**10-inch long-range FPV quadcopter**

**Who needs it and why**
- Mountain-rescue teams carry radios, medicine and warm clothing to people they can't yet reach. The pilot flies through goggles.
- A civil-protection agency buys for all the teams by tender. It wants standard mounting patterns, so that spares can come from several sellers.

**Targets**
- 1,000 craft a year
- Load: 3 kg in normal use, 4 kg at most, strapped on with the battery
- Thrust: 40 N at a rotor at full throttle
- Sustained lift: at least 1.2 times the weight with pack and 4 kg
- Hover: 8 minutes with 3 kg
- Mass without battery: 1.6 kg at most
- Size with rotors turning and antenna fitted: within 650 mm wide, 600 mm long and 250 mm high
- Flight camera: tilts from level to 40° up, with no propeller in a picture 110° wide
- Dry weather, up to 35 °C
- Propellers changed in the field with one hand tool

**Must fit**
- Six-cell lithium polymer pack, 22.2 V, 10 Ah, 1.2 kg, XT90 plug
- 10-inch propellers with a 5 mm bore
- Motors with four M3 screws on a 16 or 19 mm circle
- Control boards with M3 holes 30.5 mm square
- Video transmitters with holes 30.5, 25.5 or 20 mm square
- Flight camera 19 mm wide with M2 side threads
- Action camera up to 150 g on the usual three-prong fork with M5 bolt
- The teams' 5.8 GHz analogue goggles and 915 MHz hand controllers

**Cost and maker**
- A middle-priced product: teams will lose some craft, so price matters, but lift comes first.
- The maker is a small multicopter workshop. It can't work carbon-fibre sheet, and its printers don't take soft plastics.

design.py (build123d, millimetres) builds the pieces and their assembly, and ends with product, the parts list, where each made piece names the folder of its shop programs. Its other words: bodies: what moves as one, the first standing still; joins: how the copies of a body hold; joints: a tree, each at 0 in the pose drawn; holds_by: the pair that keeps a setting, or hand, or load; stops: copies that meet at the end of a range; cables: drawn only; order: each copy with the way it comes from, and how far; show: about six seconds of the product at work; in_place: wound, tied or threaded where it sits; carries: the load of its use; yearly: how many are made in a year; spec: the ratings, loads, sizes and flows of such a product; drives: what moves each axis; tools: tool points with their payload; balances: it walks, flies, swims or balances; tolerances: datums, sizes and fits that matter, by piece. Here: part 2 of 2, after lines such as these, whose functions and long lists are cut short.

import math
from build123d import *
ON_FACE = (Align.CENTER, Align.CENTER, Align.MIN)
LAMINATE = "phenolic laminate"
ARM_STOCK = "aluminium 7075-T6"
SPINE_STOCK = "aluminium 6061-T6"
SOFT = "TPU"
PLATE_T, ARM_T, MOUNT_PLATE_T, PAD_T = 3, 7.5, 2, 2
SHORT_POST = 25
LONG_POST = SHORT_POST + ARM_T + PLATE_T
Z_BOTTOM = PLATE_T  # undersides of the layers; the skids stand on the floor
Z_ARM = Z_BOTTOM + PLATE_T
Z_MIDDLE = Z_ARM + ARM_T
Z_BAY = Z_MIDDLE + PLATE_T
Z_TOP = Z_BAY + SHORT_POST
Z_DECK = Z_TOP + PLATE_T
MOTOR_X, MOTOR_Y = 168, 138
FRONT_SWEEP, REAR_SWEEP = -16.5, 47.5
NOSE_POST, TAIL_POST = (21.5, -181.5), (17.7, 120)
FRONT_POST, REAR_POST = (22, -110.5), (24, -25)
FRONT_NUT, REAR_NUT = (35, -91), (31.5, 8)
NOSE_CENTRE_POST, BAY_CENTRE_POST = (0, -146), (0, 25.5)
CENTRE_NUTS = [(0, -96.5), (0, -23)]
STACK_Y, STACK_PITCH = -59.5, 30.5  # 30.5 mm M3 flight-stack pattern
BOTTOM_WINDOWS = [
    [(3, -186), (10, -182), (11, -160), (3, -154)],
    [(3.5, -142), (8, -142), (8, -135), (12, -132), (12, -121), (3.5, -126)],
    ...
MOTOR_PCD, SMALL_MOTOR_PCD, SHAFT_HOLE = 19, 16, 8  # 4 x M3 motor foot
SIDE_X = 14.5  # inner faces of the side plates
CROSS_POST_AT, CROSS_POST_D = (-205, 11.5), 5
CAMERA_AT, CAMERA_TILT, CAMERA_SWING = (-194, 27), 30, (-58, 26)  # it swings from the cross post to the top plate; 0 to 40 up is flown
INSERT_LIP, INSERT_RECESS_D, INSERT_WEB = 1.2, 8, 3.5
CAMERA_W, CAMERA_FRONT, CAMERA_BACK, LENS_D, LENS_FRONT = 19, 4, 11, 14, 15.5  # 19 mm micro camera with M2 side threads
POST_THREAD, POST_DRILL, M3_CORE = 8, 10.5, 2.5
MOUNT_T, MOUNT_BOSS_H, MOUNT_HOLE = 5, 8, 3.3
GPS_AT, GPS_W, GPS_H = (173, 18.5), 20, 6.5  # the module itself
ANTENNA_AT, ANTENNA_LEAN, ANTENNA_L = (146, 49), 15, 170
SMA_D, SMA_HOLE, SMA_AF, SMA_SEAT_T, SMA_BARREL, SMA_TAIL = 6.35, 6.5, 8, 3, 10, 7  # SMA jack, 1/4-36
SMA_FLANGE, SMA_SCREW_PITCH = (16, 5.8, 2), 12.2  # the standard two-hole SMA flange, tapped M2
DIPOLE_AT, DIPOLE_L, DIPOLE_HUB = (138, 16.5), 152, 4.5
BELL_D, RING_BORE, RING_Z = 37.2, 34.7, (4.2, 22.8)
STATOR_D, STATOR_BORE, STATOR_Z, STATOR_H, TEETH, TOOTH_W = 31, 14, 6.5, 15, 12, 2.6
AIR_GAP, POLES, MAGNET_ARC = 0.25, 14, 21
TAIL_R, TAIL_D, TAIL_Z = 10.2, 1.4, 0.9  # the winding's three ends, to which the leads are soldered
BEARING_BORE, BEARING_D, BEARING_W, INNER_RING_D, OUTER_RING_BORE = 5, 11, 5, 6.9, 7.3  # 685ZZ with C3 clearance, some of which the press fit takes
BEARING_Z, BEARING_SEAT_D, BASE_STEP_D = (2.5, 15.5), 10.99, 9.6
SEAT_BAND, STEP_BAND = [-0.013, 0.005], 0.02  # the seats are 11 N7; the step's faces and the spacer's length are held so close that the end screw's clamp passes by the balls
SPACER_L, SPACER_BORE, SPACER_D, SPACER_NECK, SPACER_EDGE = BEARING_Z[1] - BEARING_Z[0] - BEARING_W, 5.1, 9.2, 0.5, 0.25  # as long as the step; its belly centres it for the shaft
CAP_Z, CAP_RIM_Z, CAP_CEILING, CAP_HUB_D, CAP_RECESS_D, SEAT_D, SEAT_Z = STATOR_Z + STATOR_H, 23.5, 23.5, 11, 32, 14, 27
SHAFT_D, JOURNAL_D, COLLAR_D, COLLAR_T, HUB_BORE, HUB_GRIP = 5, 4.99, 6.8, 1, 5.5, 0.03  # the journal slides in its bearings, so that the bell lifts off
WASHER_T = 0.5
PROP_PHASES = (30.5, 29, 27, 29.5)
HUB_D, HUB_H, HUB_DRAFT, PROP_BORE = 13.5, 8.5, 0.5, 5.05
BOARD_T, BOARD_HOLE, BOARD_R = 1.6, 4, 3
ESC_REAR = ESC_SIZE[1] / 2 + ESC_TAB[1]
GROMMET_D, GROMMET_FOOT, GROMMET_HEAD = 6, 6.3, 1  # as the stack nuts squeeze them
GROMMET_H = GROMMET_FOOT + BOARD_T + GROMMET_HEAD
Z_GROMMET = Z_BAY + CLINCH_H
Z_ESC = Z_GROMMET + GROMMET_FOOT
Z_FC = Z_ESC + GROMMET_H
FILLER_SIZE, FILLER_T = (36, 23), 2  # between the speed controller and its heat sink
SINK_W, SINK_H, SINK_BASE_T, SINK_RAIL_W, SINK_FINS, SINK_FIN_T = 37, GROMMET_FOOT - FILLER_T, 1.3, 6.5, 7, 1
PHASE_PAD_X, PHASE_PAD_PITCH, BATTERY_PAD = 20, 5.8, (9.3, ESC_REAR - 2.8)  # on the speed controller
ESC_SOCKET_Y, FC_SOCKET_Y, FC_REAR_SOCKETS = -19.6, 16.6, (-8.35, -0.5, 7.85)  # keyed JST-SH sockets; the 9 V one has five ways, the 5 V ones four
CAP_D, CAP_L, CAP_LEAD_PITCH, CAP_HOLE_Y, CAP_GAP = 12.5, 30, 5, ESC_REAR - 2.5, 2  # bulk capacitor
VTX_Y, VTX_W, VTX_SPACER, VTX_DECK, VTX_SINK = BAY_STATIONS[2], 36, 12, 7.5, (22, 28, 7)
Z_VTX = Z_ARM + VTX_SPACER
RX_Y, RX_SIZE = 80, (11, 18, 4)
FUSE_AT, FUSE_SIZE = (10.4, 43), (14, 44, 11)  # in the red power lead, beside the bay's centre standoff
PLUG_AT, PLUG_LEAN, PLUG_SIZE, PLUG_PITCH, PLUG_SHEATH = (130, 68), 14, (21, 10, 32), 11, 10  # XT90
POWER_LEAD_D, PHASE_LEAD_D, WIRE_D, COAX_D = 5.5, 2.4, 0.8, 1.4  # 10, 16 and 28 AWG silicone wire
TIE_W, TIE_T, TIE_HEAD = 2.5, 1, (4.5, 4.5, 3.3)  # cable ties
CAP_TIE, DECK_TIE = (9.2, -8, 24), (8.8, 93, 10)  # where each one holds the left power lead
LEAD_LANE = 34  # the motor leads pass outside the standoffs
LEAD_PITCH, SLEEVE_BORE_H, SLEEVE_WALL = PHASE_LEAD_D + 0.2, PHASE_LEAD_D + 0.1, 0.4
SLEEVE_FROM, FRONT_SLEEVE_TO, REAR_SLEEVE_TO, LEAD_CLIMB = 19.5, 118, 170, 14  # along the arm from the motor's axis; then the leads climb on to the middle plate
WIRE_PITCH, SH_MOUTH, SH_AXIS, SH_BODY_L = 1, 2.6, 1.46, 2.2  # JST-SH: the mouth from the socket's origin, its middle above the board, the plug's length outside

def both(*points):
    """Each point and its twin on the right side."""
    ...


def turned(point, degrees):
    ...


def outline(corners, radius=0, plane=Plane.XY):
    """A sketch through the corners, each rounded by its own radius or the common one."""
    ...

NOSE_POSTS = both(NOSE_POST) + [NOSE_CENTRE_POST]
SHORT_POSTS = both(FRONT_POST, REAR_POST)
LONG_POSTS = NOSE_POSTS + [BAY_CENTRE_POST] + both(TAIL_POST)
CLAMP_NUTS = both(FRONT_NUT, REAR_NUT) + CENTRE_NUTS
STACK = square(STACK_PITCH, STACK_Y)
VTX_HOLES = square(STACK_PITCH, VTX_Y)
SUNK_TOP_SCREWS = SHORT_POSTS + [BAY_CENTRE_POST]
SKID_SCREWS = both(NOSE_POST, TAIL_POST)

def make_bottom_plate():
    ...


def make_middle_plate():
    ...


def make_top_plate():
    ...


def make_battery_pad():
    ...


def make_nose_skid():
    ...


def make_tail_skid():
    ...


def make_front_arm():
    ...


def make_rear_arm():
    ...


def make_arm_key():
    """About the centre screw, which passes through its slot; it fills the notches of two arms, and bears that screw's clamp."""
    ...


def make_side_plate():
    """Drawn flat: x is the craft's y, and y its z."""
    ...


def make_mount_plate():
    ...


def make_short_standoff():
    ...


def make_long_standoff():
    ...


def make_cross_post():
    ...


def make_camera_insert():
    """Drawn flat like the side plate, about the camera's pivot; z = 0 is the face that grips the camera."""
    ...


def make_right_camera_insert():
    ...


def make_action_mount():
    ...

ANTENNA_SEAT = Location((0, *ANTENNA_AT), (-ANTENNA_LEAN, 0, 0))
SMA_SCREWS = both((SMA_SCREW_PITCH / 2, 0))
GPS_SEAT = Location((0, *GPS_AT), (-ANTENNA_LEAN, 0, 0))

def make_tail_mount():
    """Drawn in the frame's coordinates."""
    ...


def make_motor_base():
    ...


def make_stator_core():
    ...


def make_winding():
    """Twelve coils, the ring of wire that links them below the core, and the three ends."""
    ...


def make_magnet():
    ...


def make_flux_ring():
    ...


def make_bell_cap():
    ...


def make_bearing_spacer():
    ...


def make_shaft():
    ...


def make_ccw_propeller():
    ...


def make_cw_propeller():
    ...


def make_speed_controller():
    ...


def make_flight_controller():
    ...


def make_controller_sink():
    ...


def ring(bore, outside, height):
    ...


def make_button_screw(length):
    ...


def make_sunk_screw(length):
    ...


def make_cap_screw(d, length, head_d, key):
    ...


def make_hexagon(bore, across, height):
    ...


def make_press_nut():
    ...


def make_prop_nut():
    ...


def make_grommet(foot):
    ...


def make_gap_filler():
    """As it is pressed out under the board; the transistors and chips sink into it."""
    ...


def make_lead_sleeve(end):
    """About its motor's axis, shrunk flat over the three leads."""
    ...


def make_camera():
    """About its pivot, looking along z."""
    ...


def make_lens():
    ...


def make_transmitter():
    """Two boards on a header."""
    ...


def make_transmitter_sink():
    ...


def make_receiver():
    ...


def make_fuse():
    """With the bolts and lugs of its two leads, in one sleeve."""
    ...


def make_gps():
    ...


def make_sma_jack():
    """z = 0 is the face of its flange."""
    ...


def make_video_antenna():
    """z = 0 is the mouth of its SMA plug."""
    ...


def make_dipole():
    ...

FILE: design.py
def make_plug():
    """z = 0 is the face where the leads enter; the shroud is open at the top."""
    w, t, h = PLUG_SIZE
    shape = [(-w / 2, -t / 2 + 2.5), (-w / 2 + 2.5, -t / 2), (w / 2, -t / 2), (w / 2, t / 2), (-w / 2 + 2.5, t / 2), (-w / 2, t / 2 - 2.5)]
    with BuildPart() as plug:
        extrude(outline(shape, 1.2), h)
        extrude(offset(outline(shape, 1.2, Plane.XY.offset(h)), -1, mode=Mode.PRIVATE), -12, mode=Mode.SUBTRACT)
        with Locations(*both((PLUG_PITCH / 2, 0))):
            Cylinder(2.25, h - 1.5, align=ON_FACE)
        with BuildSketch(Plane.XY.offset(PLUG_SHEATH)):  # seam of the lead sheath
            Rectangle(w + 1, t + 1)
            offset(outline(shape, 1.2), -0.4, mode=Mode.SUBTRACT)
        extrude(amount=-0.5, mode=Mode.SUBTRACT)
        with Locations(*[(x, y, PLUG_SHEATH + 1) for x in (-4.5, 4.5) for y in (-t / 2, t / 2)]):  # its catches
            Box(2, 1.2, 1.5, mode=Mode.SUBTRACT)
    return plug.part


def make_signal_plug(ways):
    """y = 0 is the socket's mouth; the wires leave toward +y."""
    with BuildPart() as plug:
        Box(ways * WIRE_PITCH + 1.6, SH_BODY_L, 2.4, align=(Align.CENTER, Align.MIN, Align.CENTER))
        Box(ways * WIRE_PITCH + 0.55, 1.4, 1.35, align=(Align.CENTER, Align.MAX, Align.CENTER))
    return plug.part


CAP_AXIS = BOARD_T + 1.2  # above the board's underside


def make_capacitor():
    """About the speed controller's origin: the can lies behind the board, its leads bent down into it."""
    can = ESC_REAR + CAP_GAP
    with BuildPart() as part:
        with Locations(Plane.ZX.offset(can) * Location((CAP_AXIS, 0))):
            Cylinder(CAP_D / 2, CAP_L, align=ON_FACE)
        fillet(part.edges().filter_by(GeomType.CIRCLE), 0.6)
        for x, y in both((CAP_LEAD_PITCH / 2, CAP_HOLE_Y)):
            with BuildLine() as lead:
                FilletPolyline((x, y, -0.6), (x, y, CAP_AXIS), (x, can + 1, CAP_AXIS), radius=0.8)
            with BuildSketch(Plane((x, y, -0.6))):
                Circle(0.4)
            sweep(path=lead.line)
    return part.part


def tie(loop, y, head):
    """A band round the loop, which is drawn in the frame's x and z, and its head."""
    with BuildPart() as band:
        with BuildSketch(Plane.XZ.offset(-y)):
            offset(loop, TIE_T)
            add(loop, mode=Mode.SUBTRACT)
        extrude(amount=TIE_W / 2, both=True)
        with Locations(head):
            Box(*TIE_HEAD, align=ON_FACE)
    return band.part


def make_capacitor_tie():
    """Lashes the capacitor between the power leads, so that its own leads don't carry it."""
    x, y, z = CAP_TIE
    r = POWER_LEAD_D / 2 + 0.4
    with BuildSketch() as loop:
        with Locations(*both((x, z))):
            Circle(r)
        with Locations((0, Z_ESC + CAP_AXIS)):
            Circle(CAP_D / 2)
        make_hull()
    return tie(loop.sketch, y, Location((-x - r - 0.3, y, z), (0, -90, 0)))


def make_deck_tie():
    """Lashes the power leads to the bottom plate's centre rib, which takes a pull on the plug."""
    x, y, z = DECK_TIE
    r, rib = POWER_LEAD_D / 2 + 0.15, BOTTOM_WINDOWS[-1][0][0]
    with BuildSketch() as loop:
        with Locations((0, z)):
            SlotCenterToCenter(2 * x, 2 * r)
        with Locations((0, Z_BOTTOM)):
            Rectangle(2 * rib, z - Z_BOTTOM, align=(Align.CENTER, Align.MIN))
    return tie(loop.sketch, y, Location((0, y, z + r + 0.3)))


# ================================================================ places
OVER = Location((0, 0, 0), (0, 180, 0))
MOTORS = {  # place, sweep of its arm, hand of its propeller
    "front left": ((MOTOR_X, -MOTOR_Y), FRONT_SWEEP, -1),
    "front right": ((-MOTOR_X, -MOTOR_Y), 180 - FRONT_SWEEP, 1),
    "rear right": ((-MOTOR_X, MOTOR_Y), 180 - REAR_SWEEP, -1),
    "rear left": ((MOTOR_X, MOTOR_Y), REAR_SWEEP, 1),
}
SEATS = [Location((*at, Z_MIDDLE), (0, 0, sweep)) for at, sweep, _ in MOTORS.values()]
CAMERA_SEAT = Location((0, *CAMERA_AT), (90 - CAMERA_TILT, 0, 0))
PLUG_SEAT = Location((0, *PLUG_AT), (-PLUG_LEAN, 0, 0))
ESC_PLUG = Location((0, STACK_Y + ESC_SOCKET_Y - SH_MOUTH, Z_ESC + BOARD_T + SH_AXIS), (0, 0, 180))
FC_PLUG, CAMERA_PLUG = (Location((0, STACK_Y - FC_SOCKET_Y - SH_MOUTH, z), (0, 0, 180)) for z in (Z_FC - SH_AXIS, Z_FC + BOARD_T + SH_AXIS))
REAR_PLUGS = [Location((x, STACK_Y + FC_SOCKET_Y + SH_MOUTH, Z_FC + BOARD_T + SH_AXIS)) for x in FC_REAR_SOCKETS]  # GPS, receiver, transmitter


def heads_up(points, z):
    return [Location((x, y, z)) for x, y in points]


def heads_down(points, z):
    return [Location((x, y, z)) * OVER for x, y in points]


def on_motors(z, turn=Location()):
    return [seat * Location((0, 0, z)) * turn for seat in SEATS]


def under_motor_feet(turn=Location()):
    """A washer's thickness under the arms; it keeps the screws' tips 1 short of the winding."""
    return [place * Location(turned((MOTOR_PCD / 2, 0, 0), 45 + 90 * k)) * turn for place in on_motors(-ARM_T - WASHER_T) for k in range(4)]


def sideways(x, y, z):
    """The same place on both sides, with z pointing outward."""
    return [Location((x, y, z), (0, 90, 0)), Location((-x, y, z), (0, -90, 0))]


def arm_places(motor_y, sweep):
    left = Location((MOTOR_X, motor_y, Z_ARM), (0, 0, sweep))
    return [left, Location((0, 0, Z_ARM + Z_MIDDLE)) * OVER * left]


def prop_places(hand):
    return [Location((*at, Z_MIDDLE + SEAT_Z), (0, 0, phase)) for (at, _, own), phase in zip(MOTORS.values(), PROP_PHASES) if own == hand]


if __name__ == "__main__":
    front_arm, rear_arm, arm_key, side_plate = make_front_arm(), make_rear_arm(), make_arm_key(), make_side_plate()
    front_sleeve, rear_sleeve = make_lead_sleeve(FRONT_SLEEVE_TO), make_lead_sleeve(REAR_SLEEVE_TO)
    short_standoff, long_standoff, press_nut = make_short_standoff(), make_long_standoff(), make_press_nut()
    button = {length: make_button_screw(length) for length in (5, 6, 8, 12, 16, 20, 25)}
    sunk = {length: make_sunk_screw(length) for length in (8, 12)}
    camera_screw, jack_screw, wave_washer = make_cap_screw(2, 8, 3.8, 1.5), make_cap_screw(2, 6, 3.8, 1.5), ring(2.2, 5, WASHER_T)
    base, core, winding, magnet = make_motor_base(), make_stator_core(), make_winding(), make_magnet()
    flux_ring, cap, shaft, bearing_spacer, washer = make_flux_ring(), make_bell_cap(), make_shaft(), make_bearing_spacer(), ring(3.2, 7, WASHER_T)
    inner_ring, outer_ring = ring(BEARING_BORE, INNER_RING_D, BEARING_W), ring(OUTER_RING_BORE, BEARING_D, BEARING_W)
    ccw, cw, prop_nut = make_ccw_propeller(), make_cw_propeller(), make_prop_nut()
    grommet, short_grommet, stack_nut, spacer = make_grommet(GROMMET_FOOT), make_grommet(FILLER_T), make_hexagon(3, 5.5, 2.4), make_hexagon(3, 5, VTX_SPACER)
    signal_plug = {ways: make_signal_plug(ways) for ways in (3, 4, 5, 8)}
    bearing_places = [seat * Location((0, 0, z)) for seat in SEATS for z in BEARING_Z]
    assembly = Compound(children=[
        Location((0, 0, Z_BOTTOM)) * make_bottom_plate(),  # Bottom plate-1
        Location((0, 0, Z_MIDDLE)) * make_middle_plate(),  # Middle plate-1
        Location((0, 0, Z_TOP)) * make_top_plate(),  # Top plate-1
        Location((0, 0, Z_DECK)) * make_battery_pad(),  # Battery pad-1
        Location((0, 0, Z_BOTTOM)) * OVER * make_nose_skid(),  # Nose skid-1
        Location((0, 0, Z_BOTTOM)) * OVER * make_tail_skid(),  # Tail skid-1
        *[place * front_arm for place in arm_places(-MOTOR_Y, FRONT_SWEEP)],  # Front arm
        *[place * rear_arm for place in arm_places(MOTOR_Y, REAR_SWEEP)],  # Rear arm
        *[Location((*at, Z_ARM), (0, 0, turn)) * arm_key for at, turn in zip(CENTRE_NUTS, (180, 0))],  # Arm key
        *[place * press_nut for place in heads_up(CLAMP_NUTS + STACK, Z_BAY)],  # Press nut
        *[place * short_standoff for place in heads_up(SHORT_POSTS, Z_BAY)],  # Short standoff
        *[place * long_standoff for place in heads_up(LONG_POSTS, Z_ARM)],  # Long standoff
        *[place * button[20] for place in heads_down(SHORT_POSTS, Z_BOTTOM)],  # Long arm screw
        *[place * button[16] for place in heads_down(CLAMP_NUTS, Z_BOTTOM)],  # Arm screw
        *[place * button[8] for place in heads_down([NOSE_CENTRE_POST, BAY_CENTRE_POST] + VTX_HOLES, Z_BOTTOM) + heads_up(both(TAIL_POST), Z_DECK) + sideways(SIDE_X + PLATE_T, *CROSS_POST_AT)],  # Plate screw
        *[place * sunk[12] for place in heads_down(SKID_SCREWS, 0.04)],  # Skid screw
        *[place * sunk[8] for place in heads_up(SUNK_TOP_SCREWS, Z_DECK - 0.04)],  # Deck screw
        *[Location(Plane.YZ.offset(x)) * side_plate for x in (SIDE_X, -SIDE_X - PLATE_T)],  # Side plate
        Location((-SIDE_X, *CROSS_POST_AT), (0, 90, 0)) * make_cross_post(),  # Cross post-1
        Location(Plane((CAMERA_W / 2, *CAMERA_AT), (0, 1, 0), (1, 0, 0))) * make_camera_insert(),  # Left camera insert-1
        Location(Plane((-CAMERA_W / 2, *CAMERA_AT), (0, -1, 0), (-1, 0, 0))) * make_right_camera_insert(),  # Right camera insert-1
        CAMERA_SEAT * make_camera(),  # Camera-1
        CAMERA_SEAT * Location((0, 0, LENS_FRONT - 1)) * make_lens(),  # Camera lens-1
        *[place * wave_washer for place in sideways(CAMERA_W / 2 + INSERT_WEB, *CAMERA_AT)],  # Camera wave washer
        *[place * camera_screw for place in sideways(CAMERA_W / 2 + INSERT_WEB + WASHER_T, *CAMERA_AT)],  # Camera screw
        Location((0, 0, Z_DECK)) * make_action_mount(),  # Action camera mount-1
        Location((0, 0, Z_DECK + MOUNT_T)) * make_mount_plate(),  # Mount plate-1
        *[place * button[16] for place in heads_up(NOSE_POSTS, Z_DECK + MOUNT_T + MOUNT_PLATE_T)],  # Mount screw
        Location((0, 0, 0)) * make_tail_mount(),  # Tail mount-1
        *[place * base for place in SEATS],  # Motor base
        *[place * core for place in on_motors(STATOR_Z)],  # Stator core
        *[place * winding for place in on_motors(STATOR_Z)],  # Stator winding
        *[place * outer_ring for place in bearing_places],  # Bearing outer ring
        *[place * inner_ring for place in bearing_places],  # Bearing inner ring
        *[place * shaft for place in SEATS],  # Motor shaft
        *[place * cap for place in SEATS],  # Bell cap
        *[place * flux_ring for place in on_motors(RING_Z[0])],  # Flux ring
        *[place * Location((0, 0, 0), (0, 0, k * 360 / POLES)) * magnet for place in on_motors(STATOR_Z) for k in range(POLES)],  # Magnet
        *[place * bearing_spacer for place in on_motors(BEARING_Z[0] + BEARING_W)],  # Bearing spacer
        *[place * washer for place in on_motors(BEARING_Z[0] - WASHER_T)],  # Shaft washer
        *[place * button[5] for place in on_motors(BEARING_Z[0] - WASHER_T, OVER)],  # Shaft screw
        *[place * washer for place in under_motor_feet()],  # Motor washer
        *[place * button[12] for place in under_motor_feet(OVER)],  # Motor screw
        *[place * front_sleeve for place in SEATS[:2]],  # Front lead sleeve
        *[place * rear_sleeve for place in SEATS[2:]],  # Rear lead sleeve
        *[place * cw for place in prop_places(-1)],  # CW propeller
        *[place * ccw for place in prop_places(1)],  # CCW propeller
        *[place * prop_nut for place in on_motors(SEAT_Z + HUB_H)],  # Propeller nut
        *[place * button[25] for place in heads_down(STACK, Z_MIDDLE)],  # Stack screw
        Location((0, STACK_Y, Z_GROMMET)) * make_controller_sink(),  # Controller heat sink-1
        Location((0, STACK_Y, Z_GROMMET + SINK_H)) * make_gap_filler(),  # Gap filler-1
        *[place * short_grommet for place in heads_up(STACK, Z_GROMMET + SINK_H)],  # Short grommet
        *[place * grommet for place in heads_up(STACK, Z_GROMMET + GROMMET_H)],  # Grommet
        *[place * stack_nut for place in heads_up(STACK, Z_GROMMET + 2 * GROMMET_H)],  # Stack nut
        Location((0, STACK_Y, Z_ESC)) * make_speed_controller(),  # Speed controller-1
        Location((0, STACK_Y, Z_ESC)) * make_capacitor(),  # Capacitor-1
        Location((0, STACK_Y, Z_FC)) * make_flight_controller(),  # Flight controller-1
        *[place * spacer for place in heads_up(VTX_HOLES, Z_ARM)],  # Transmitter spacer
        Location((0, VTX_Y, Z_VTX)) * make_transmitter(),  # Video transmitter-1
        Location((0, VTX_Y, Z_VTX + VTX_DECK + 1)) * make_transmitter_sink(),  # Transmitter heat sink-1
        *[place * button[6] for place in heads_up(VTX_HOLES, Z_VTX + BOARD_T)],  # Transmitter screw
        Location((0, RX_Y, Z_ARM)) * make_receiver(),  # Receiver-1
        Location((*FUSE_AT, Z_ARM)) * make_fuse(),  # Fuse-1
        GPS_SEAT * make_gps(),  # GPS module-1
        ANTENNA_SEAT * Location((0, 0, -SMA_SEAT_T)) * make_sma_jack(),  # SMA jack-1
        *[ANTENNA_SEAT * place * jack_screw for place in heads_up(SMA_SCREWS, 0)],  # Jack screw
        ANTENNA_SEAT * Location((0, 0, 2.5)) * make_video_antenna(),  # Video antenna-1
        Location((0, *DIPOLE_AT), (0, 90, 0)) * make_dipole(),  # Control antenna-1
        PLUG_SEAT * make_plug(),  # Battery plug-1
        Location((0, 0, 0)) * make_capacitor_tie(),  # Capacitor tie-1
        Location((0, 0, 0)) * make_deck_tie(),  # Deck tie-1
        *[place * signal_plug[8] for place in (ESC_PLUG, FC_PLUG)],  # Stack plug
        CAMERA_PLUG * signal_plug[3],  # Camera plug-1
        *[place * signal_plug[4] for place in REAR_PLUGS[:2]],  # Signal plug
        REAR_PLUGS[2] * signal_plug[5],  # Transmitter plug-1
    ])


# ================================================================ product
def copies(name, count, first=1):
    return [f"{name}-{k}" for k in range(first, first + count)]


def made(folder, material, finish):
    return {"folder": folder, "material": material, "finish": finish}


def thread(male, d, pitch, start, end):
    return {"male": male, "d": d, "pitch": pitch, "from": start, "to": end}


def post_threads(length):
    return [thread(False, 3, 0.5, [0, 0, 0], [0, 0, POST_THREAD]), thread(False, 3, 0.5, [0, 0, length], [0, 0, length - POST_THREAD])]


def rotor(k):
    """All that turns with motor k (from 1)."""
    hand = list(MOTORS.values())[k - 1][2]
    return [f"{name}-{k}" for name in ("Motor shaft", "Bell cap", "Flux ring", "Bearing spacer", "Shaft washer", "Shaft screw", "Propeller nut")] + [
        *magnets(k), *copies("Bearing inner ring", 2, 2 * k - 1), f"{'CCW' if hand > 0 else 'CW'} propeller-{(k + 1) // 2}"]


def magnets(k):
    return copies("Magnet", POLES, POLES * (k - 1) + 1)


UP, DOWN, LEFT, RIGHT, AFT, AHEAD = [0, 0, 1], [0, 0, -1], [1, 0, 0], [-1, 0, 0], [0, 1, 0], [0, -1, 0]
ALONG_ANTENNA = [0, math.sin(math.radians(ANTENNA_LEAN)), math.cos(math.radians(ANTENNA_LEAN))]


def put(names, way=None, travel=40):
    return {"put": [names] if isinstance(names, str) else names, **({"from": way, "travel": travel} if way else {})}


def posts_on(posts, screws):
    """One gripper holds each post by its knurl or hexagon against the plate, while the other drives its screw."""
    return [step for post, screw in zip(posts, screws) for step in (put(post, UP, 15), put(screw, DOWN, 25))]


def motor_steps(k):
    """North poles go between the cap's fingers first, then south poles."""
    bearing = lambda n: [f"Bearing outer ring-{n}", f"Bearing inner ring-{n}"]
    return [
        {"group": f"bell {k}", "steps": [put(f"Bell cap-{k}"), put(f"Motor shaft-{k}", DOWN, 28), put(f"Flux ring-{k}", DOWN, 25), put(magnets(k)[::2], DOWN, 25), put(magnets(k)[1::2], DOWN, 25)]},
        {"group": f"motor {k}", "steps": [put(f"Motor base-{k}"), put(bearing(2 * k - 1), DOWN, 12), put(f"Bearing spacer-{k}", UP, 15), put(bearing(2 * k), UP, 12),
                                          put([f"Stator core-{k}", f"Stator winding-{k}"], UP, 22), put(f"@bell {k}", UP, 25), put(f"Shaft washer-{k}", DOWN, 8), put(f"Shaft screw-{k}", DOWN, 10)]},
        put(f"@motor {k}", UP, 15), put(copies("Motor washer", 4, 4 * k - 3), DOWN, 8), put(copies("Motor screw", 4, 4 * k - 3), DOWN, 15)]


BLACK, RED, YELLOW, WHITE = "black rubber", "#c8281e plastic", "#d8b020 plastic", "white plastic"


def cable(d, colour, points, side=1, shift=0):
    """points: (place, way) on the frame, or (place, way, body). side -1 gives the twin on the right; shift moves it across."""
    across = lambda x, y, z, by=0: [side * x + by, y, z]
    return {"d": d, "finish": colour, "through": [[body[0] if body else "frame", across(*at, shift), across(*Vector(way).normalized())] for at, way, *body in points]}


def ribbon(colours, *points):
    """Wires side by side at the plugs' pitch, listed from right to left."""
    return [cable(WIRE_D, colour, points, shift=(k - (len(colours) - 1) / 2) * WIRE_PITCH) for k, colour in enumerate(colours)]


def leaving(seat, at, way):
    """A place and a way that are given about a seat."""
    start = (seat * Location(at)).position
    return tuple(start), tuple((seat * Location(Vector(at) + Vector(way))).position - start)


def from_plug(seat):
    return leaving(seat, (0, SH_BODY_L, 0), AFT)


def phase_lead(end, k):
    """Lead k (-1, 0, 1) of the left front (end -1) or rear (1) motor: through the base's tunnel and the sleeve, over the middle plate and round to its pad."""
    seat, mouth = (SEATS[0], FRONT_SLEEVE_TO) if end < 0 else (SEATS[3], REAR_SLEEVE_TO)
    beside, lie = k * LEAD_PITCH, SLEEVE_WALL + SLEEVE_BORE_H / 2
    on_arm = lambda back, z, climb=0: leaving(seat, (-back, beside, z), (-1, 0, climb))
    pad_y, pad_z = STACK_Y + (1.5 * end + k) * PHASE_PAD_PITCH, Z_ESC + BOARD_T + PHASE_LEAD_D / 2
    x = LEAD_LANE - end * beside
    lane = ((x, (REAR_POST[1] if end > 0 else FRONT_NUT[1] + 4) + beside / 2, Z_BAY + 6.5), (0, -end, 0.25))
    return [on_arm(TAIL_R, lie), on_arm(mouth, lie), on_arm(mouth + LEAD_CLIMB, PLATE_T + lie + 1, 0.2), lane, ((PHASE_PAD_X, pad_y, pad_z), (-1, -0.3 * end, 0))]


POWER_LEAD = [((BATTERY_PAD[0], STACK_Y + BATTERY_PAD[1], Z_ESC + BOARD_T + POWER_LEAD_D / 2), AFT), (CAP_TIE, (0, 1, -0.28)), ((9, 20, 16), (0, 1, -0.15)), ((9, 62, 11.5), AFT),
              (DECK_TIE, AFT), ((6, 116, 29), (0, 0.25, 1)), ((5.5, 120.5, 44), (0, 0.35, 1)), leaving(PLUG_SEAT, (PLUG_PITCH / 2, 0, 0), UP)]
FUSE_ENDS = [((9, FUSE_AT[1] + end * FUSE_SIZE[1] / 2, Z_ARM + FUSE_SIZE[2] / 2), AFT) for end in (-1, 1)]
Z_HIGH_LANE, Z_VTX_PORTS = Z_TOP - 5.5, Z_VTX + 4.5  # under the top plate; between the transmitter's boards
LEADS = [
    *[cable(PHASE_LEAD_D, BLACK, phase_lead(end, k), side) for side in (1, -1) for end in (-1, 1) for k in (-1, 0, 1)],
    cable(POWER_LEAD_D, RED, [*POWER_LEAD[:2], FUSE_ENDS[0]]), cable(POWER_LEAD_D, RED, [FUSE_ENDS[1], *POWER_LEAD[4:]]), cable(POWER_LEAD_D, BLACK, POWER_LEAD, -1),
    *ribbon([RED, BLACK, BLACK, YELLOW, *[WHITE] * 4], from_plug(ESC_PLUG), *[((0, STACK_Y - y, Z_ESC + z), way) for y, z, way in ((31, 1.9, AHEAD), (34.4, 5.3, UP), (31, 8.7, AFT))],
            (from_plug(FC_PLUG)[0], AFT)),
    *ribbon([RED, BLACK, YELLOW], from_plug(CAMERA_PLUG), ((4, -115, 27), (0.1, -1, -0.45)), ((6.5, NOSE_CENTRE_POST[1], 14), (0, -1, -0.2)), ((3, -165, 13), (-0.25, -1, 0.15)),
            (*leaving(CAMERA_SEAT, (0, 0, -CAMERA_BACK), UP), "camera")),
    *ribbon([WHITE, YELLOW, BLACK, RED], from_plug(REAR_PLUGS[0]), ((-10.5, BAY_CENTRE_POST[1], Z_HIGH_LANE), AFT), ((-10.9, 102, Z_HIGH_LANE), AFT), ((-10.9, 118, 27), (0, 1, -0.8)),
            ((-4.5, 134, 23), (0.25, 1, 0)), leaving(GPS_SEAT, (0, -GPS_W / 2, 1.3), (0, 1, 0.25))),
    *ribbon([WHITE, YELLOW, BLACK, RED], from_plug(REAR_PLUGS[1]), ((-3, 2, Z_HIGH_LANE), (-0.12, 1, -0.1)), ((-5.6, BAY_CENTRE_POST[1], 28), (0, 1, -0.55)), ((-1, 55, 12), (0.1, 1, -0.4)),
            ((0, RX_Y - RX_SIZE[1] / 2, Z_ARM + 2), AFT)),
    *ribbon([YELLOW, WHITE, BLACK, BLACK, RED], from_plug(REAR_PLUGS[2]), ((8, BAY_CENTRE_POST[1], 31), (0, 1, -0.2)), ((6, VTX_Y - VTX_W / 2 + 1, Z_VTX_PORTS), AFT)),
    cable(COAX_D, "#b08860 plastic", [((0, VTX_Y + VTX_W / 2 - 1, Z_VTX_PORTS), AFT), ((0, 130, 23), (0, 1, 0.25)), leaving(ANTENNA_SEAT, (0, 0, -SMA_SEAT_T - SMA_TAIL), UP)]),
    cable(COAX_D, BLACK, [((0, RX_Y + RX_SIZE[1] / 2, Z_ARM + 2), AFT), ((0, 112, 9), (0, 1, 0.15)), ((0, DIPOLE_AT[0] - DIPOLE_HUB / 2, DIPOLE_AT[1]), AFT)]),
]

CARBON, CARBON_GREY, ANODISED, TPU = "#38383a plastic", "#38383a anodised aluminium", "#1c1c1e anodised aluminium", "#2a2a2c plastic"
STATOR = "wound stator 3115 12N 900 KV, brushless motor 22.2 V 1400 W"
CAMERA = "analogue FPV camera 19 mm, 5 V 0.6 W"
TRANSMITTER = "video transmitter 5.8 GHz 2.5 W with heat sink, 9 V 9 W"
ROTORS = [f"{name} rotor" for name in MOTORS]
SLEEVES = {f"{end} lead sleeve-{n}": f"{end} arm-{arm}" for end, n, arm in (("Front", 1, 1), ("Front", 2, 2), ("Rear", 1, 2), ("Rear", 2, 1))}
ON_SHOULDER, ON_SPACER_END = (BASE_STEP_D + BEARING_SEAT_D) / 4, (SPACER_BORE + 2 * SPACER_EDGE + COLLAR_D) / 4  # radii of the faces that the bearings' rings stand on

product = {
    "name": "10-inch FPV quadcopter",
    "yearly": 1000,
    "pieces": {
        "Bottom plate": made("bottom_plate", SPINE_STOCK, CARBON_GREY),
        "Middle plate": made("middle_plate", SPINE_STOCK, CARBON_GREY),
        "Top plate": made("top_plate", LAMINATE, CARBON),
        "Nose skid": made("nose_skid", LAMINATE, CARBON),
        "Tail skid": made("tail_skid", LAMINATE, CARBON),
        "Front arm": made("front_arm", ARM_STOCK, CARBON_GREY),
        "Rear arm": made("rear_arm", ARM_STOCK, CARBON_GREY),
        "Arm key": made("arm_key", LAMINATE, CARBON),
        "Side plate": made("side_plate", LAMINATE, CARBON),
        "Mount plate": made("mount_plate", LAMINATE, CARBON),
        "Battery pad": made("battery_pad", "rubber", "#48484c rubber"),
        "Short standoff": made("short_standoff", "aluminium 7075-T6", ANODISED) | {"threads": post_threads(SHORT_POST)},
        "Long standoff": made("long_standoff", "aluminium 7075-T6", ANODISED) | {"threads": post_threads(LONG_POST)},
        "Cross post": made("cross_post", "aluminium 7075-T6", ANODISED) | {"threads": post_threads(2 * SIDE_X)},
        "Left camera insert": made("left_camera_insert", SOFT, TPU),
        "Right camera insert": made("right_camera_insert", SOFT, TPU),
        "Action camera mount": made("action_mount", SOFT, TPU),
        "Tail mount": made("tail_mount", SOFT, TPU),
        "Motor base": made("motor_base", "aluminium 7075-T6", ANODISED),
        "Bell cap": made("bell_cap", "aluminium 7075-T6", "#b0221c anodised aluminium"),

        "Flux ring": made("flux_ring", "mild steel S235", "blackened steel"),
        "Motor shaft": made("motor_shaft", "alloy steel 42CrMo4", "blackened steel"),
        "Bearing spacer": made("bearing_spacer", "aluminium 7075-T6", "aluminium"),
        "CW propeller": made("cw_propeller", "PA6-GF30", "#505052 plastic"),
        "CCW propeller": made("ccw_propeller", "PA6-GF30", "#505052 plastic"),
        "Speed controller": made("speed_controller", "FR4", "black"),
        "Controller heat sink": made("controller_sink", "aluminium 6063-T6", ANODISED),
        "Flight controller": made("flight_controller", "FR4", "black"),
        "Press nut": {"bought": "CLINCH M3"},  # a self-clinching steel nut, which the plate's aluminium flows round as it is pressed in
        "Long arm screw": {"bought": "ISO7380 M3x20", "finish": "nickel"},
        "Arm screw": {"bought": "ISO7380 M3x16", "finish": "nickel"},
        "Mount screw": {"bought": "ISO7380 M3x16", "finish": "nickel"},
        "Plate screw": {"bought": "ISO7380 M3x8", "finish": "nickel"},
        "Motor screw": {"bought": "ISO7380 M3x12"},
        "Transmitter screw": {"bought": "ISO7380 M3x6", "finish": "nickel"},
        "Shaft screw": {"bought": "ISO7380 M3x5"},
        "Skid screw": {"bought": "ISO10642 M3x12", "finish": "nickel"},
        "Deck screw": {"bought": "ISO10642 M3x8", "finish": "nickel"},
        "Stack screw": {"bought": "ISO7380 M3x25", "finish": "nickel"},
        "Camera screw": {"bought": "ISO4762 M2x8", "finish": "blackened steel"},
        "Jack screw": {"bought": "ISO4762 M2x6", "finish": "blackened steel"},
        "Camera wave washer": {"bought": "DIN137 M2", "finish": "blackened steel"},
        "Stack nut": {"bought": "ISO4032 M3"},
        "Shaft washer": {"bought": "ISO7089 M3"},
        "Motor washer": {"bought": "ISO7089 M3"},
        "Bearing inner ring": {"bought": "BEARING 685"},
        "Bearing outer ring": {"bought": "BEARING 685"},
        "Propeller nut": {"bought": "flange lock nut DIN 6926 M5", "material": "steel", "finish": "blackened steel", "grams": 2, "threads": [thread(False, 5, 0.8, [0, 0, 0], [0, 0, 7.1])]},
        "Stator core": {"bought": STATOR, "material": "electrical steel", "finish": "#3c4a44 paint", "grams": 35},
        "Stator winding": {"bought": STATOR, "material": "copper", "finish": "copper", "grams": 22},
        "Magnet": {"bought": "arc magnet N52SH 15 x 6 x 1.6", "material": "neodymium", "finish": "zinc steel", "grams": 1.1},
        "Grommet": {"bought": "silicone stack grommet M3", "material": "silicone", "finish": "black rubber", "grams": 0.2},
        "Short grommet": {"bought": "silicone stack grommet M3, short", "material": "silicone", "finish": "black rubber", "grams": 0.1},
        "Gap filler": {"bought": "thermal putty pad 5 W/mK, 36 x 23 x 2", "material": "silicone", "finish": "#55585c rubber", "grams": 3.5},
        **{f"{end} lead sleeve": {"bought": f"heat-shrink sleeve 8, cut to {length - SLEEVE_FROM:g}", "material": "PVC", "finish": "#141416 plastic", "grams": grams}
           for end, length, grams in (("Front", FRONT_SLEEVE_TO, 1), ("Rear", REAR_SLEEVE_TO, 1.6))},
        "Transmitter spacer": {"bought": "hexagon spacer M3 x 12, female both ends", "material": "aluminium", "finish": ANODISED, "grams": 0.5,
                               "threads": [thread(False, 3, 0.5, [0, 0, 0], [0, 0, VTX_SPACER])]},
        "Camera": {"bought": CAMERA, "material": "ABS", "finish": "black plastic", "grams": 8,
                   "threads": [thread(False, 2, 0.4, [s * CAMERA_W / 2, 0, 0], [s * (CAMERA_W / 2 - 4.5), 0, 0]) for s in (1, -1)]},
        "Camera lens": {"bought": CAMERA, "material": "glass", "finish": "#50586a glass"},
        "Video transmitter": {"bought": TRANSMITTER, "material": "FR4", "finish": "#26241c plastic", "grams": 14},
        "Transmitter heat sink": {"bought": TRANSMITTER, "material": "aluminium", "finish": "#c8b078 anodised aluminium", "grams": 8},
        "Receiver": {"bought": "915 MHz radio receiver in heat-shrink sleeve, 5 V 0.5 W", "material": "FR4", "finish": "black plastic", "grams": 1.5},
        "GPS module": {"bought": "GPS module 20 x 20 with patch antenna, 5 V 0.2 W", "material": "ceramic", "finish": "#7a5652 plastic", "grams": 7},
        "SMA jack": {"bought": "SMA two-hole flange jack on coaxial pigtail", "material": "brass", "finish": "gold", "grams": 4,
                     "threads": [thread(True, SMA_D, 0.706, [0, 0, 0], [0, 0, SMA_BARREL]), *[thread(False, 2, 0.4, [x, y, 0], [x, y, -SMA_FLANGE[2]]) for x, y in SMA_SCREWS]]},
        "Video antenna": {"bought": "5.8 GHz stem antenna 170 mm, SMA", "material": "ABS", "finish": "#303032 plastic", "grams": 14, "threads": [thread(False, SMA_D, 0.706, [0, 0, 0], [0, 0, 4.5])]},
        "Control antenna": {"bought": "915 MHz T dipole antenna", "material": "PVC", "finish": "black plastic", "grams": 3},
        "Battery plug": {"bought": "XT90 battery plug, male, 90 A", "material": "PA6", "finish": "#f5b43c plastic", "grams": 9},
        "Fuse": {"bought": "bolt-down strip fuse 125 A 32 V, with M5 bolts, lugs and heat-shrink sleeve", "material": "PVC", "finish": "#141416 plastic", "grams": 20},
        **{name: {"bought": f"JST-SH {ways}-way plug on its lead", "material": "PA6", "finish": WHITE, "grams": 0.1} for name, ways in (("Stack plug", 8), ("Camera plug", 3), ("Signal plug", 4), ("Transmitter plug", 5))},
        **{name: {"bought": "cable tie 100 x 2.5, trimmed", "material": "PA6", "finish": "black plastic", "grams": 0.2} for name in ("Capacitor tie", "Deck tie")},
        "Capacitor": {"bought": "low-ESR electrolytic capacitor 1000 uF 50 V", "material": "aluminium", "finish": "black plastic", "grams": 5.5},
    },
    "bodies": {"frame": ["Bottom plate-1"], **{name: rotor(k) for k, name in enumerate(ROTORS, 1)}, "camera": ["Camera-1", "Camera lens-1", *copies("Camera screw", 2)]},
    "joins": [
        *[[nut, "Middle plate-1", "press"] for nut in copies("Press nut", 10)],
        ["Battery pad-1", "Top plate-1", "glue"],  # the pad's own adhesive backing
        ["Receiver-1", "Bottom plate-1", "glue"],  # double-sided tape
        ["Fuse-1", "Bottom plate-1", "glue"],  # double-sided tape
        ["GPS module-1", "Tail mount-1", "glue"],  # double-sided tape
        *[[sleeve, arm, "glue"] for sleeve, arm in SLEEVES.items()],  # acrylic double-sided tape along its whole length
        ["Gap filler-1", "Controller heat sink-1", "glue"],  # its own tack
        ["Capacitor tie-1", "Capacitor-1", "tie"],
        ["Deck tie-1", "Bottom plate-1", "tie"],
        ["Control antenna-1", "Tail mount-1", "press"],
        ["Left camera insert-1", "Side plate-1", "press"],
        ["Right camera insert-1", "Side plate-2", "press"],
        ["Capacitor-1", "Speed controller-1", "solder"],
        *[join for k in range(1, 5) for join in (
            [f"Stator core-{k}", f"Motor base-{k}", "glue"],
            [f"Motor shaft-{k}", f"Bell cap-{k}", "press"],
            [f"Flux ring-{k}", f"Bell cap-{k}", "glue"],
            *[[magnet, f"Flux ring-{k}", "glue"] for magnet in magnets(k)],
            *[[outer, f"Motor base-{k}", "press"] for outer in copies("Bearing outer ring", 2, 2 * k - 1)])],
        *[[f"Shaft screw-{k}", f"Motor shaft-{k}", "glue"] for k in range(1, 5)],
        *[[screw, f"Motor base-{k}", "glue"] for k in range(1, 5) for screw in copies("Motor screw", 4, 4 * k - 3)],
        *[[f"Stack nut-{k}", f"Stack screw-{k}", "glue"] for k in range(1, 5)],
    ],
    "tolerances": {
        "Motor base": {"general": "ISO 2768-mK", "features": [*[{"at": [0, 0, z + BEARING_W / 2], "size": SEAT_BAND} for z in BEARING_Z],
                                                              *[{"at": [ON_SHOULDER, 0, z], "place": STEP_BAND} for z in (BEARING_Z[0] + BEARING_W, BEARING_Z[1])]]},
        "Bearing spacer": {"general": "ISO 2768-mK", "datums": [[ON_SPACER_END, 0, SPACER_L], [0, 0, SPACER_L / 2]], "features": [{"at": [ON_SPACER_END, 0, 0], "place": STEP_BAND}]},
    },
    "joints": [
        *[{"name": name, "type": "hinge", "on": "frame", "moves": name, "at": [*at, Z_MIDDLE + SEAT_Z], "axis": [0, 0, hand]} for name, (at, _, hand) in zip(ROTORS, MOTORS.values())],
        {"name": "camera tilt", "type": "hinge", "on": "frame", "moves": "camera", "at": [0, *CAMERA_AT], "axis": RIGHT, "range": list(CAMERA_SWING),
         "holds_by": ["Camera-1", "Left camera insert-1"]},
    ],
    "stops": [{"joint": "camera tilt", "at": at, "between": ["Camera-1", stop]} for at, stop in zip(CAMERA_SWING, ("Cross post-1", "Top plate-1"))],
    "drives": [{"joint": name, "by": [f"Stator core-{k}", f"Magnet-{POLES * (k - 1) + 1}"], "rated": 0.44, "peak": 0.62, "speed": 19980 * 6} for k, name in enumerate(ROTORS, 1)],
    "tools": [{"on": "Battery pad-1", "at": [0, 0, Z_DECK + PAD_T], "payload_kg": 3}],  # pack and load are strapped round the top plate by the pilot
    "carries": [{"on": ["Battery pad-1"], "newtons": 40}],  # the greatest load, 4 kg
    "balances": True,  # it flies
    # Rails. VBAT: 6S pack, 22.2 V (25.2 full), 50 A in loaded hover, by the XT90, the fuse and two 10 AWG leads to the speed controller's shunt, surge diode, ceramic bank and 1000 uF;
    #   the stack ribbon takes 0.6 A on to the flight controller. Its current limiter reads the shunt, and takes the throttle back to hold the pack to the plug's ratings:
    #   90 A for good (87 N of thrust, against 65 N of craft, pack and greatest load), and 150 A for 10 s (all four rotors at rated torque).
    #   Speed controller: 9 V 0.1 A step-down for the gate drivers; 3.3 V 0.06 A linear from that, for its four controllers.
    #   Flight controller: 9 V 1 A step-down (2 A at most) for the video transmitter; 5 V 0.5 A step-down for camera, receiver, GPS and logic; 3.3 V 0.2 A linear from 5 V or USB.
    # Motors: each on three half bridges of the speed controller (42 A rated, 60 A peak) by three 16 AWG leads; commands M1 to M4 by the stack ribbon; position from back-EMF, so no brake or encoder.
    # Sensors: gyroscope (SPI1), barometer (I2C1) and pack voltage (ADC) on the flight controller; pack current by the stack ribbon to a second ADC input, shown to the pilot as A and mAh;
    #   camera by three wires to the overlay chip; GPS by four wires to UART6.
    # Radio: receiver by four wires to UART2, and coax to the dipole; transmitter by five wires (9 V, two grounds, UART1, video), and coax to the SMA jack.
    # Stop: disarming or loss of signal stops all four motors; the XT90 isolates the craft, and a 125 A fuse in the red lead cuts a short. There is no switch or fan, and the pack is not supplied.
    "cables": LEADS,
    "order": [
        # The frame is built upside down in a nest that carries the middle plate and the arms' tips; the keys set the arms, and every screw is driven downward
        put("Middle plate-1"), put(copies("Press nut", 10), UP, 10), put(copies("Stack screw", 4), DOWN, 30), put(copies("Arm key", 2), DOWN, 10),
        *[put(arm, DOWN, 10) for arm in copies("Front arm", 2) + copies("Rear arm", 2)], put("Bottom plate-1", DOWN, 10), put(copies("Arm screw", 6), DOWN, 20),
        *posts_on(copies("Short standoff", 4), copies("Long arm screw", 4)),
        *posts_on(copies("Long standoff", 2, 3) + copies("Transmitter spacer", 4), copies("Plate screw", 6)),
        put("Nose skid-1", DOWN, 10), *posts_on(copies("Long standoff", 2), copies("Skid screw", 2)),
        put("Tail skid-1", DOWN, 10), *posts_on(copies("Long standoff", 2, 5), copies("Skid screw", 2, 3)),
        # From here on it stands on its skids
        {"group": "cage", "steps": [put(["Camera-1", "Camera lens-1"]), put("Left camera insert-1", LEFT, 10), put("Right camera insert-1", RIGHT, 10), put("Camera wave washer-1", LEFT, 10),
                                    put("Camera wave washer-2", RIGHT, 10), put("Camera screw-1", LEFT, 15), put("Camera screw-2", RIGHT, 15), put("Side plate-1", LEFT, 10), put("Cross post-1", RIGHT, 20), put("Plate screw-9", LEFT, 12),
                                    put("Side plate-2", RIGHT, 10), put("Plate screw-10", RIGHT, 12)]},
        put("@cage", UP, 45),
        {"group": "tail", "steps": [put("Tail mount-1"), put("SMA jack-1", [-v for v in ALONG_ANTENNA], 60), put(copies("Jack screw", 2), ALONG_ANTENNA, 12), put("GPS module-1", ALONG_ANTENNA, 12),
                                    put("Control antenna-1", LEFT, 100)]},
        put("@tail", UP, 45),
        *[step for k in range(1, 5) for step in motor_steps(k)],
        put(list(SLEEVES), UP, 3), put("Controller heat sink-1", UP, 25), put("Gap filler-1", UP, 20),
        {"group": "power", "steps": [put("Speed controller-1"), put("Capacitor-1", UP, 10), put(copies("Short grommet", 4), DOWN, 12)]},
        put("@power", UP, 30), put("Fuse-1", UP, 20), put("Battery plug-1", UP, 20), {"put": ["Capacitor tie-1", "Deck tie-1"], "in_place": "tied"},
        {"group": "control", "steps": [put("Flight controller-1"), put(copies("Grommet", 4), DOWN, 12)]},
        put("@control", UP, 20), put(copies("Stack nut", 4), UP, 10),
        put("Receiver-1", UP), put(["Video transmitter-1", "Transmitter heat sink-1"], UP), put(copies("Transmitter screw", 4), UP, 20),
        put([*copies("Stack plug", 2), "Camera plug-1"], AHEAD, 5), put([*copies("Signal plug", 2), "Transmitter plug-1"], AFT, 5),
        {"put": ["Top plate-1"], "path": [[0, 0, 2], [0, -12, 0], [0, 0, 20]]}, put(copies("Deck screw", 5) + copies("Plate screw", 2, 7), UP, 12), put("Battery pad-1", UP, 10),
        put("Action camera mount-1", UP, 10), put("Mount plate-1", UP, 25), put(copies("Mount screw", 3), UP, 20), put("Video antenna-1", ALONG_ANTENNA, 12),
        # Each propeller is balanced on a mandrel before it goes on
        put(copies("CW propeller", 2) + copies("CCW propeller", 2), UP, 20), put(copies("Propeller nut", 4), UP, 12),
    ],
    "show": [
        {"move": {"camera tilt": -CAMERA_TILT}, "seconds": 0.8},
        {"move": {"camera tilt": 0}, "seconds": 0.8},
        {"move": {name: 360 for name in ROTORS}, "seconds": 1.4},
        {"move": {name: 2880 for name in ROTORS}, "seconds": 3, "steady": True},
    ],
    "spec": {
        "grams": 1460,
        "volts": 22.2,
        "mates": [["Motor base-1", "PCD 19"], ["Flight controller-1", "holes 30.5"], ["Speed controller-1", "holes 30.5"]],
        "loads": [{"on": f"Motor base-{k}", "newtons": 40, "way": UP} for k in range(1, 5)],  # thrust at full throttle
    },
}
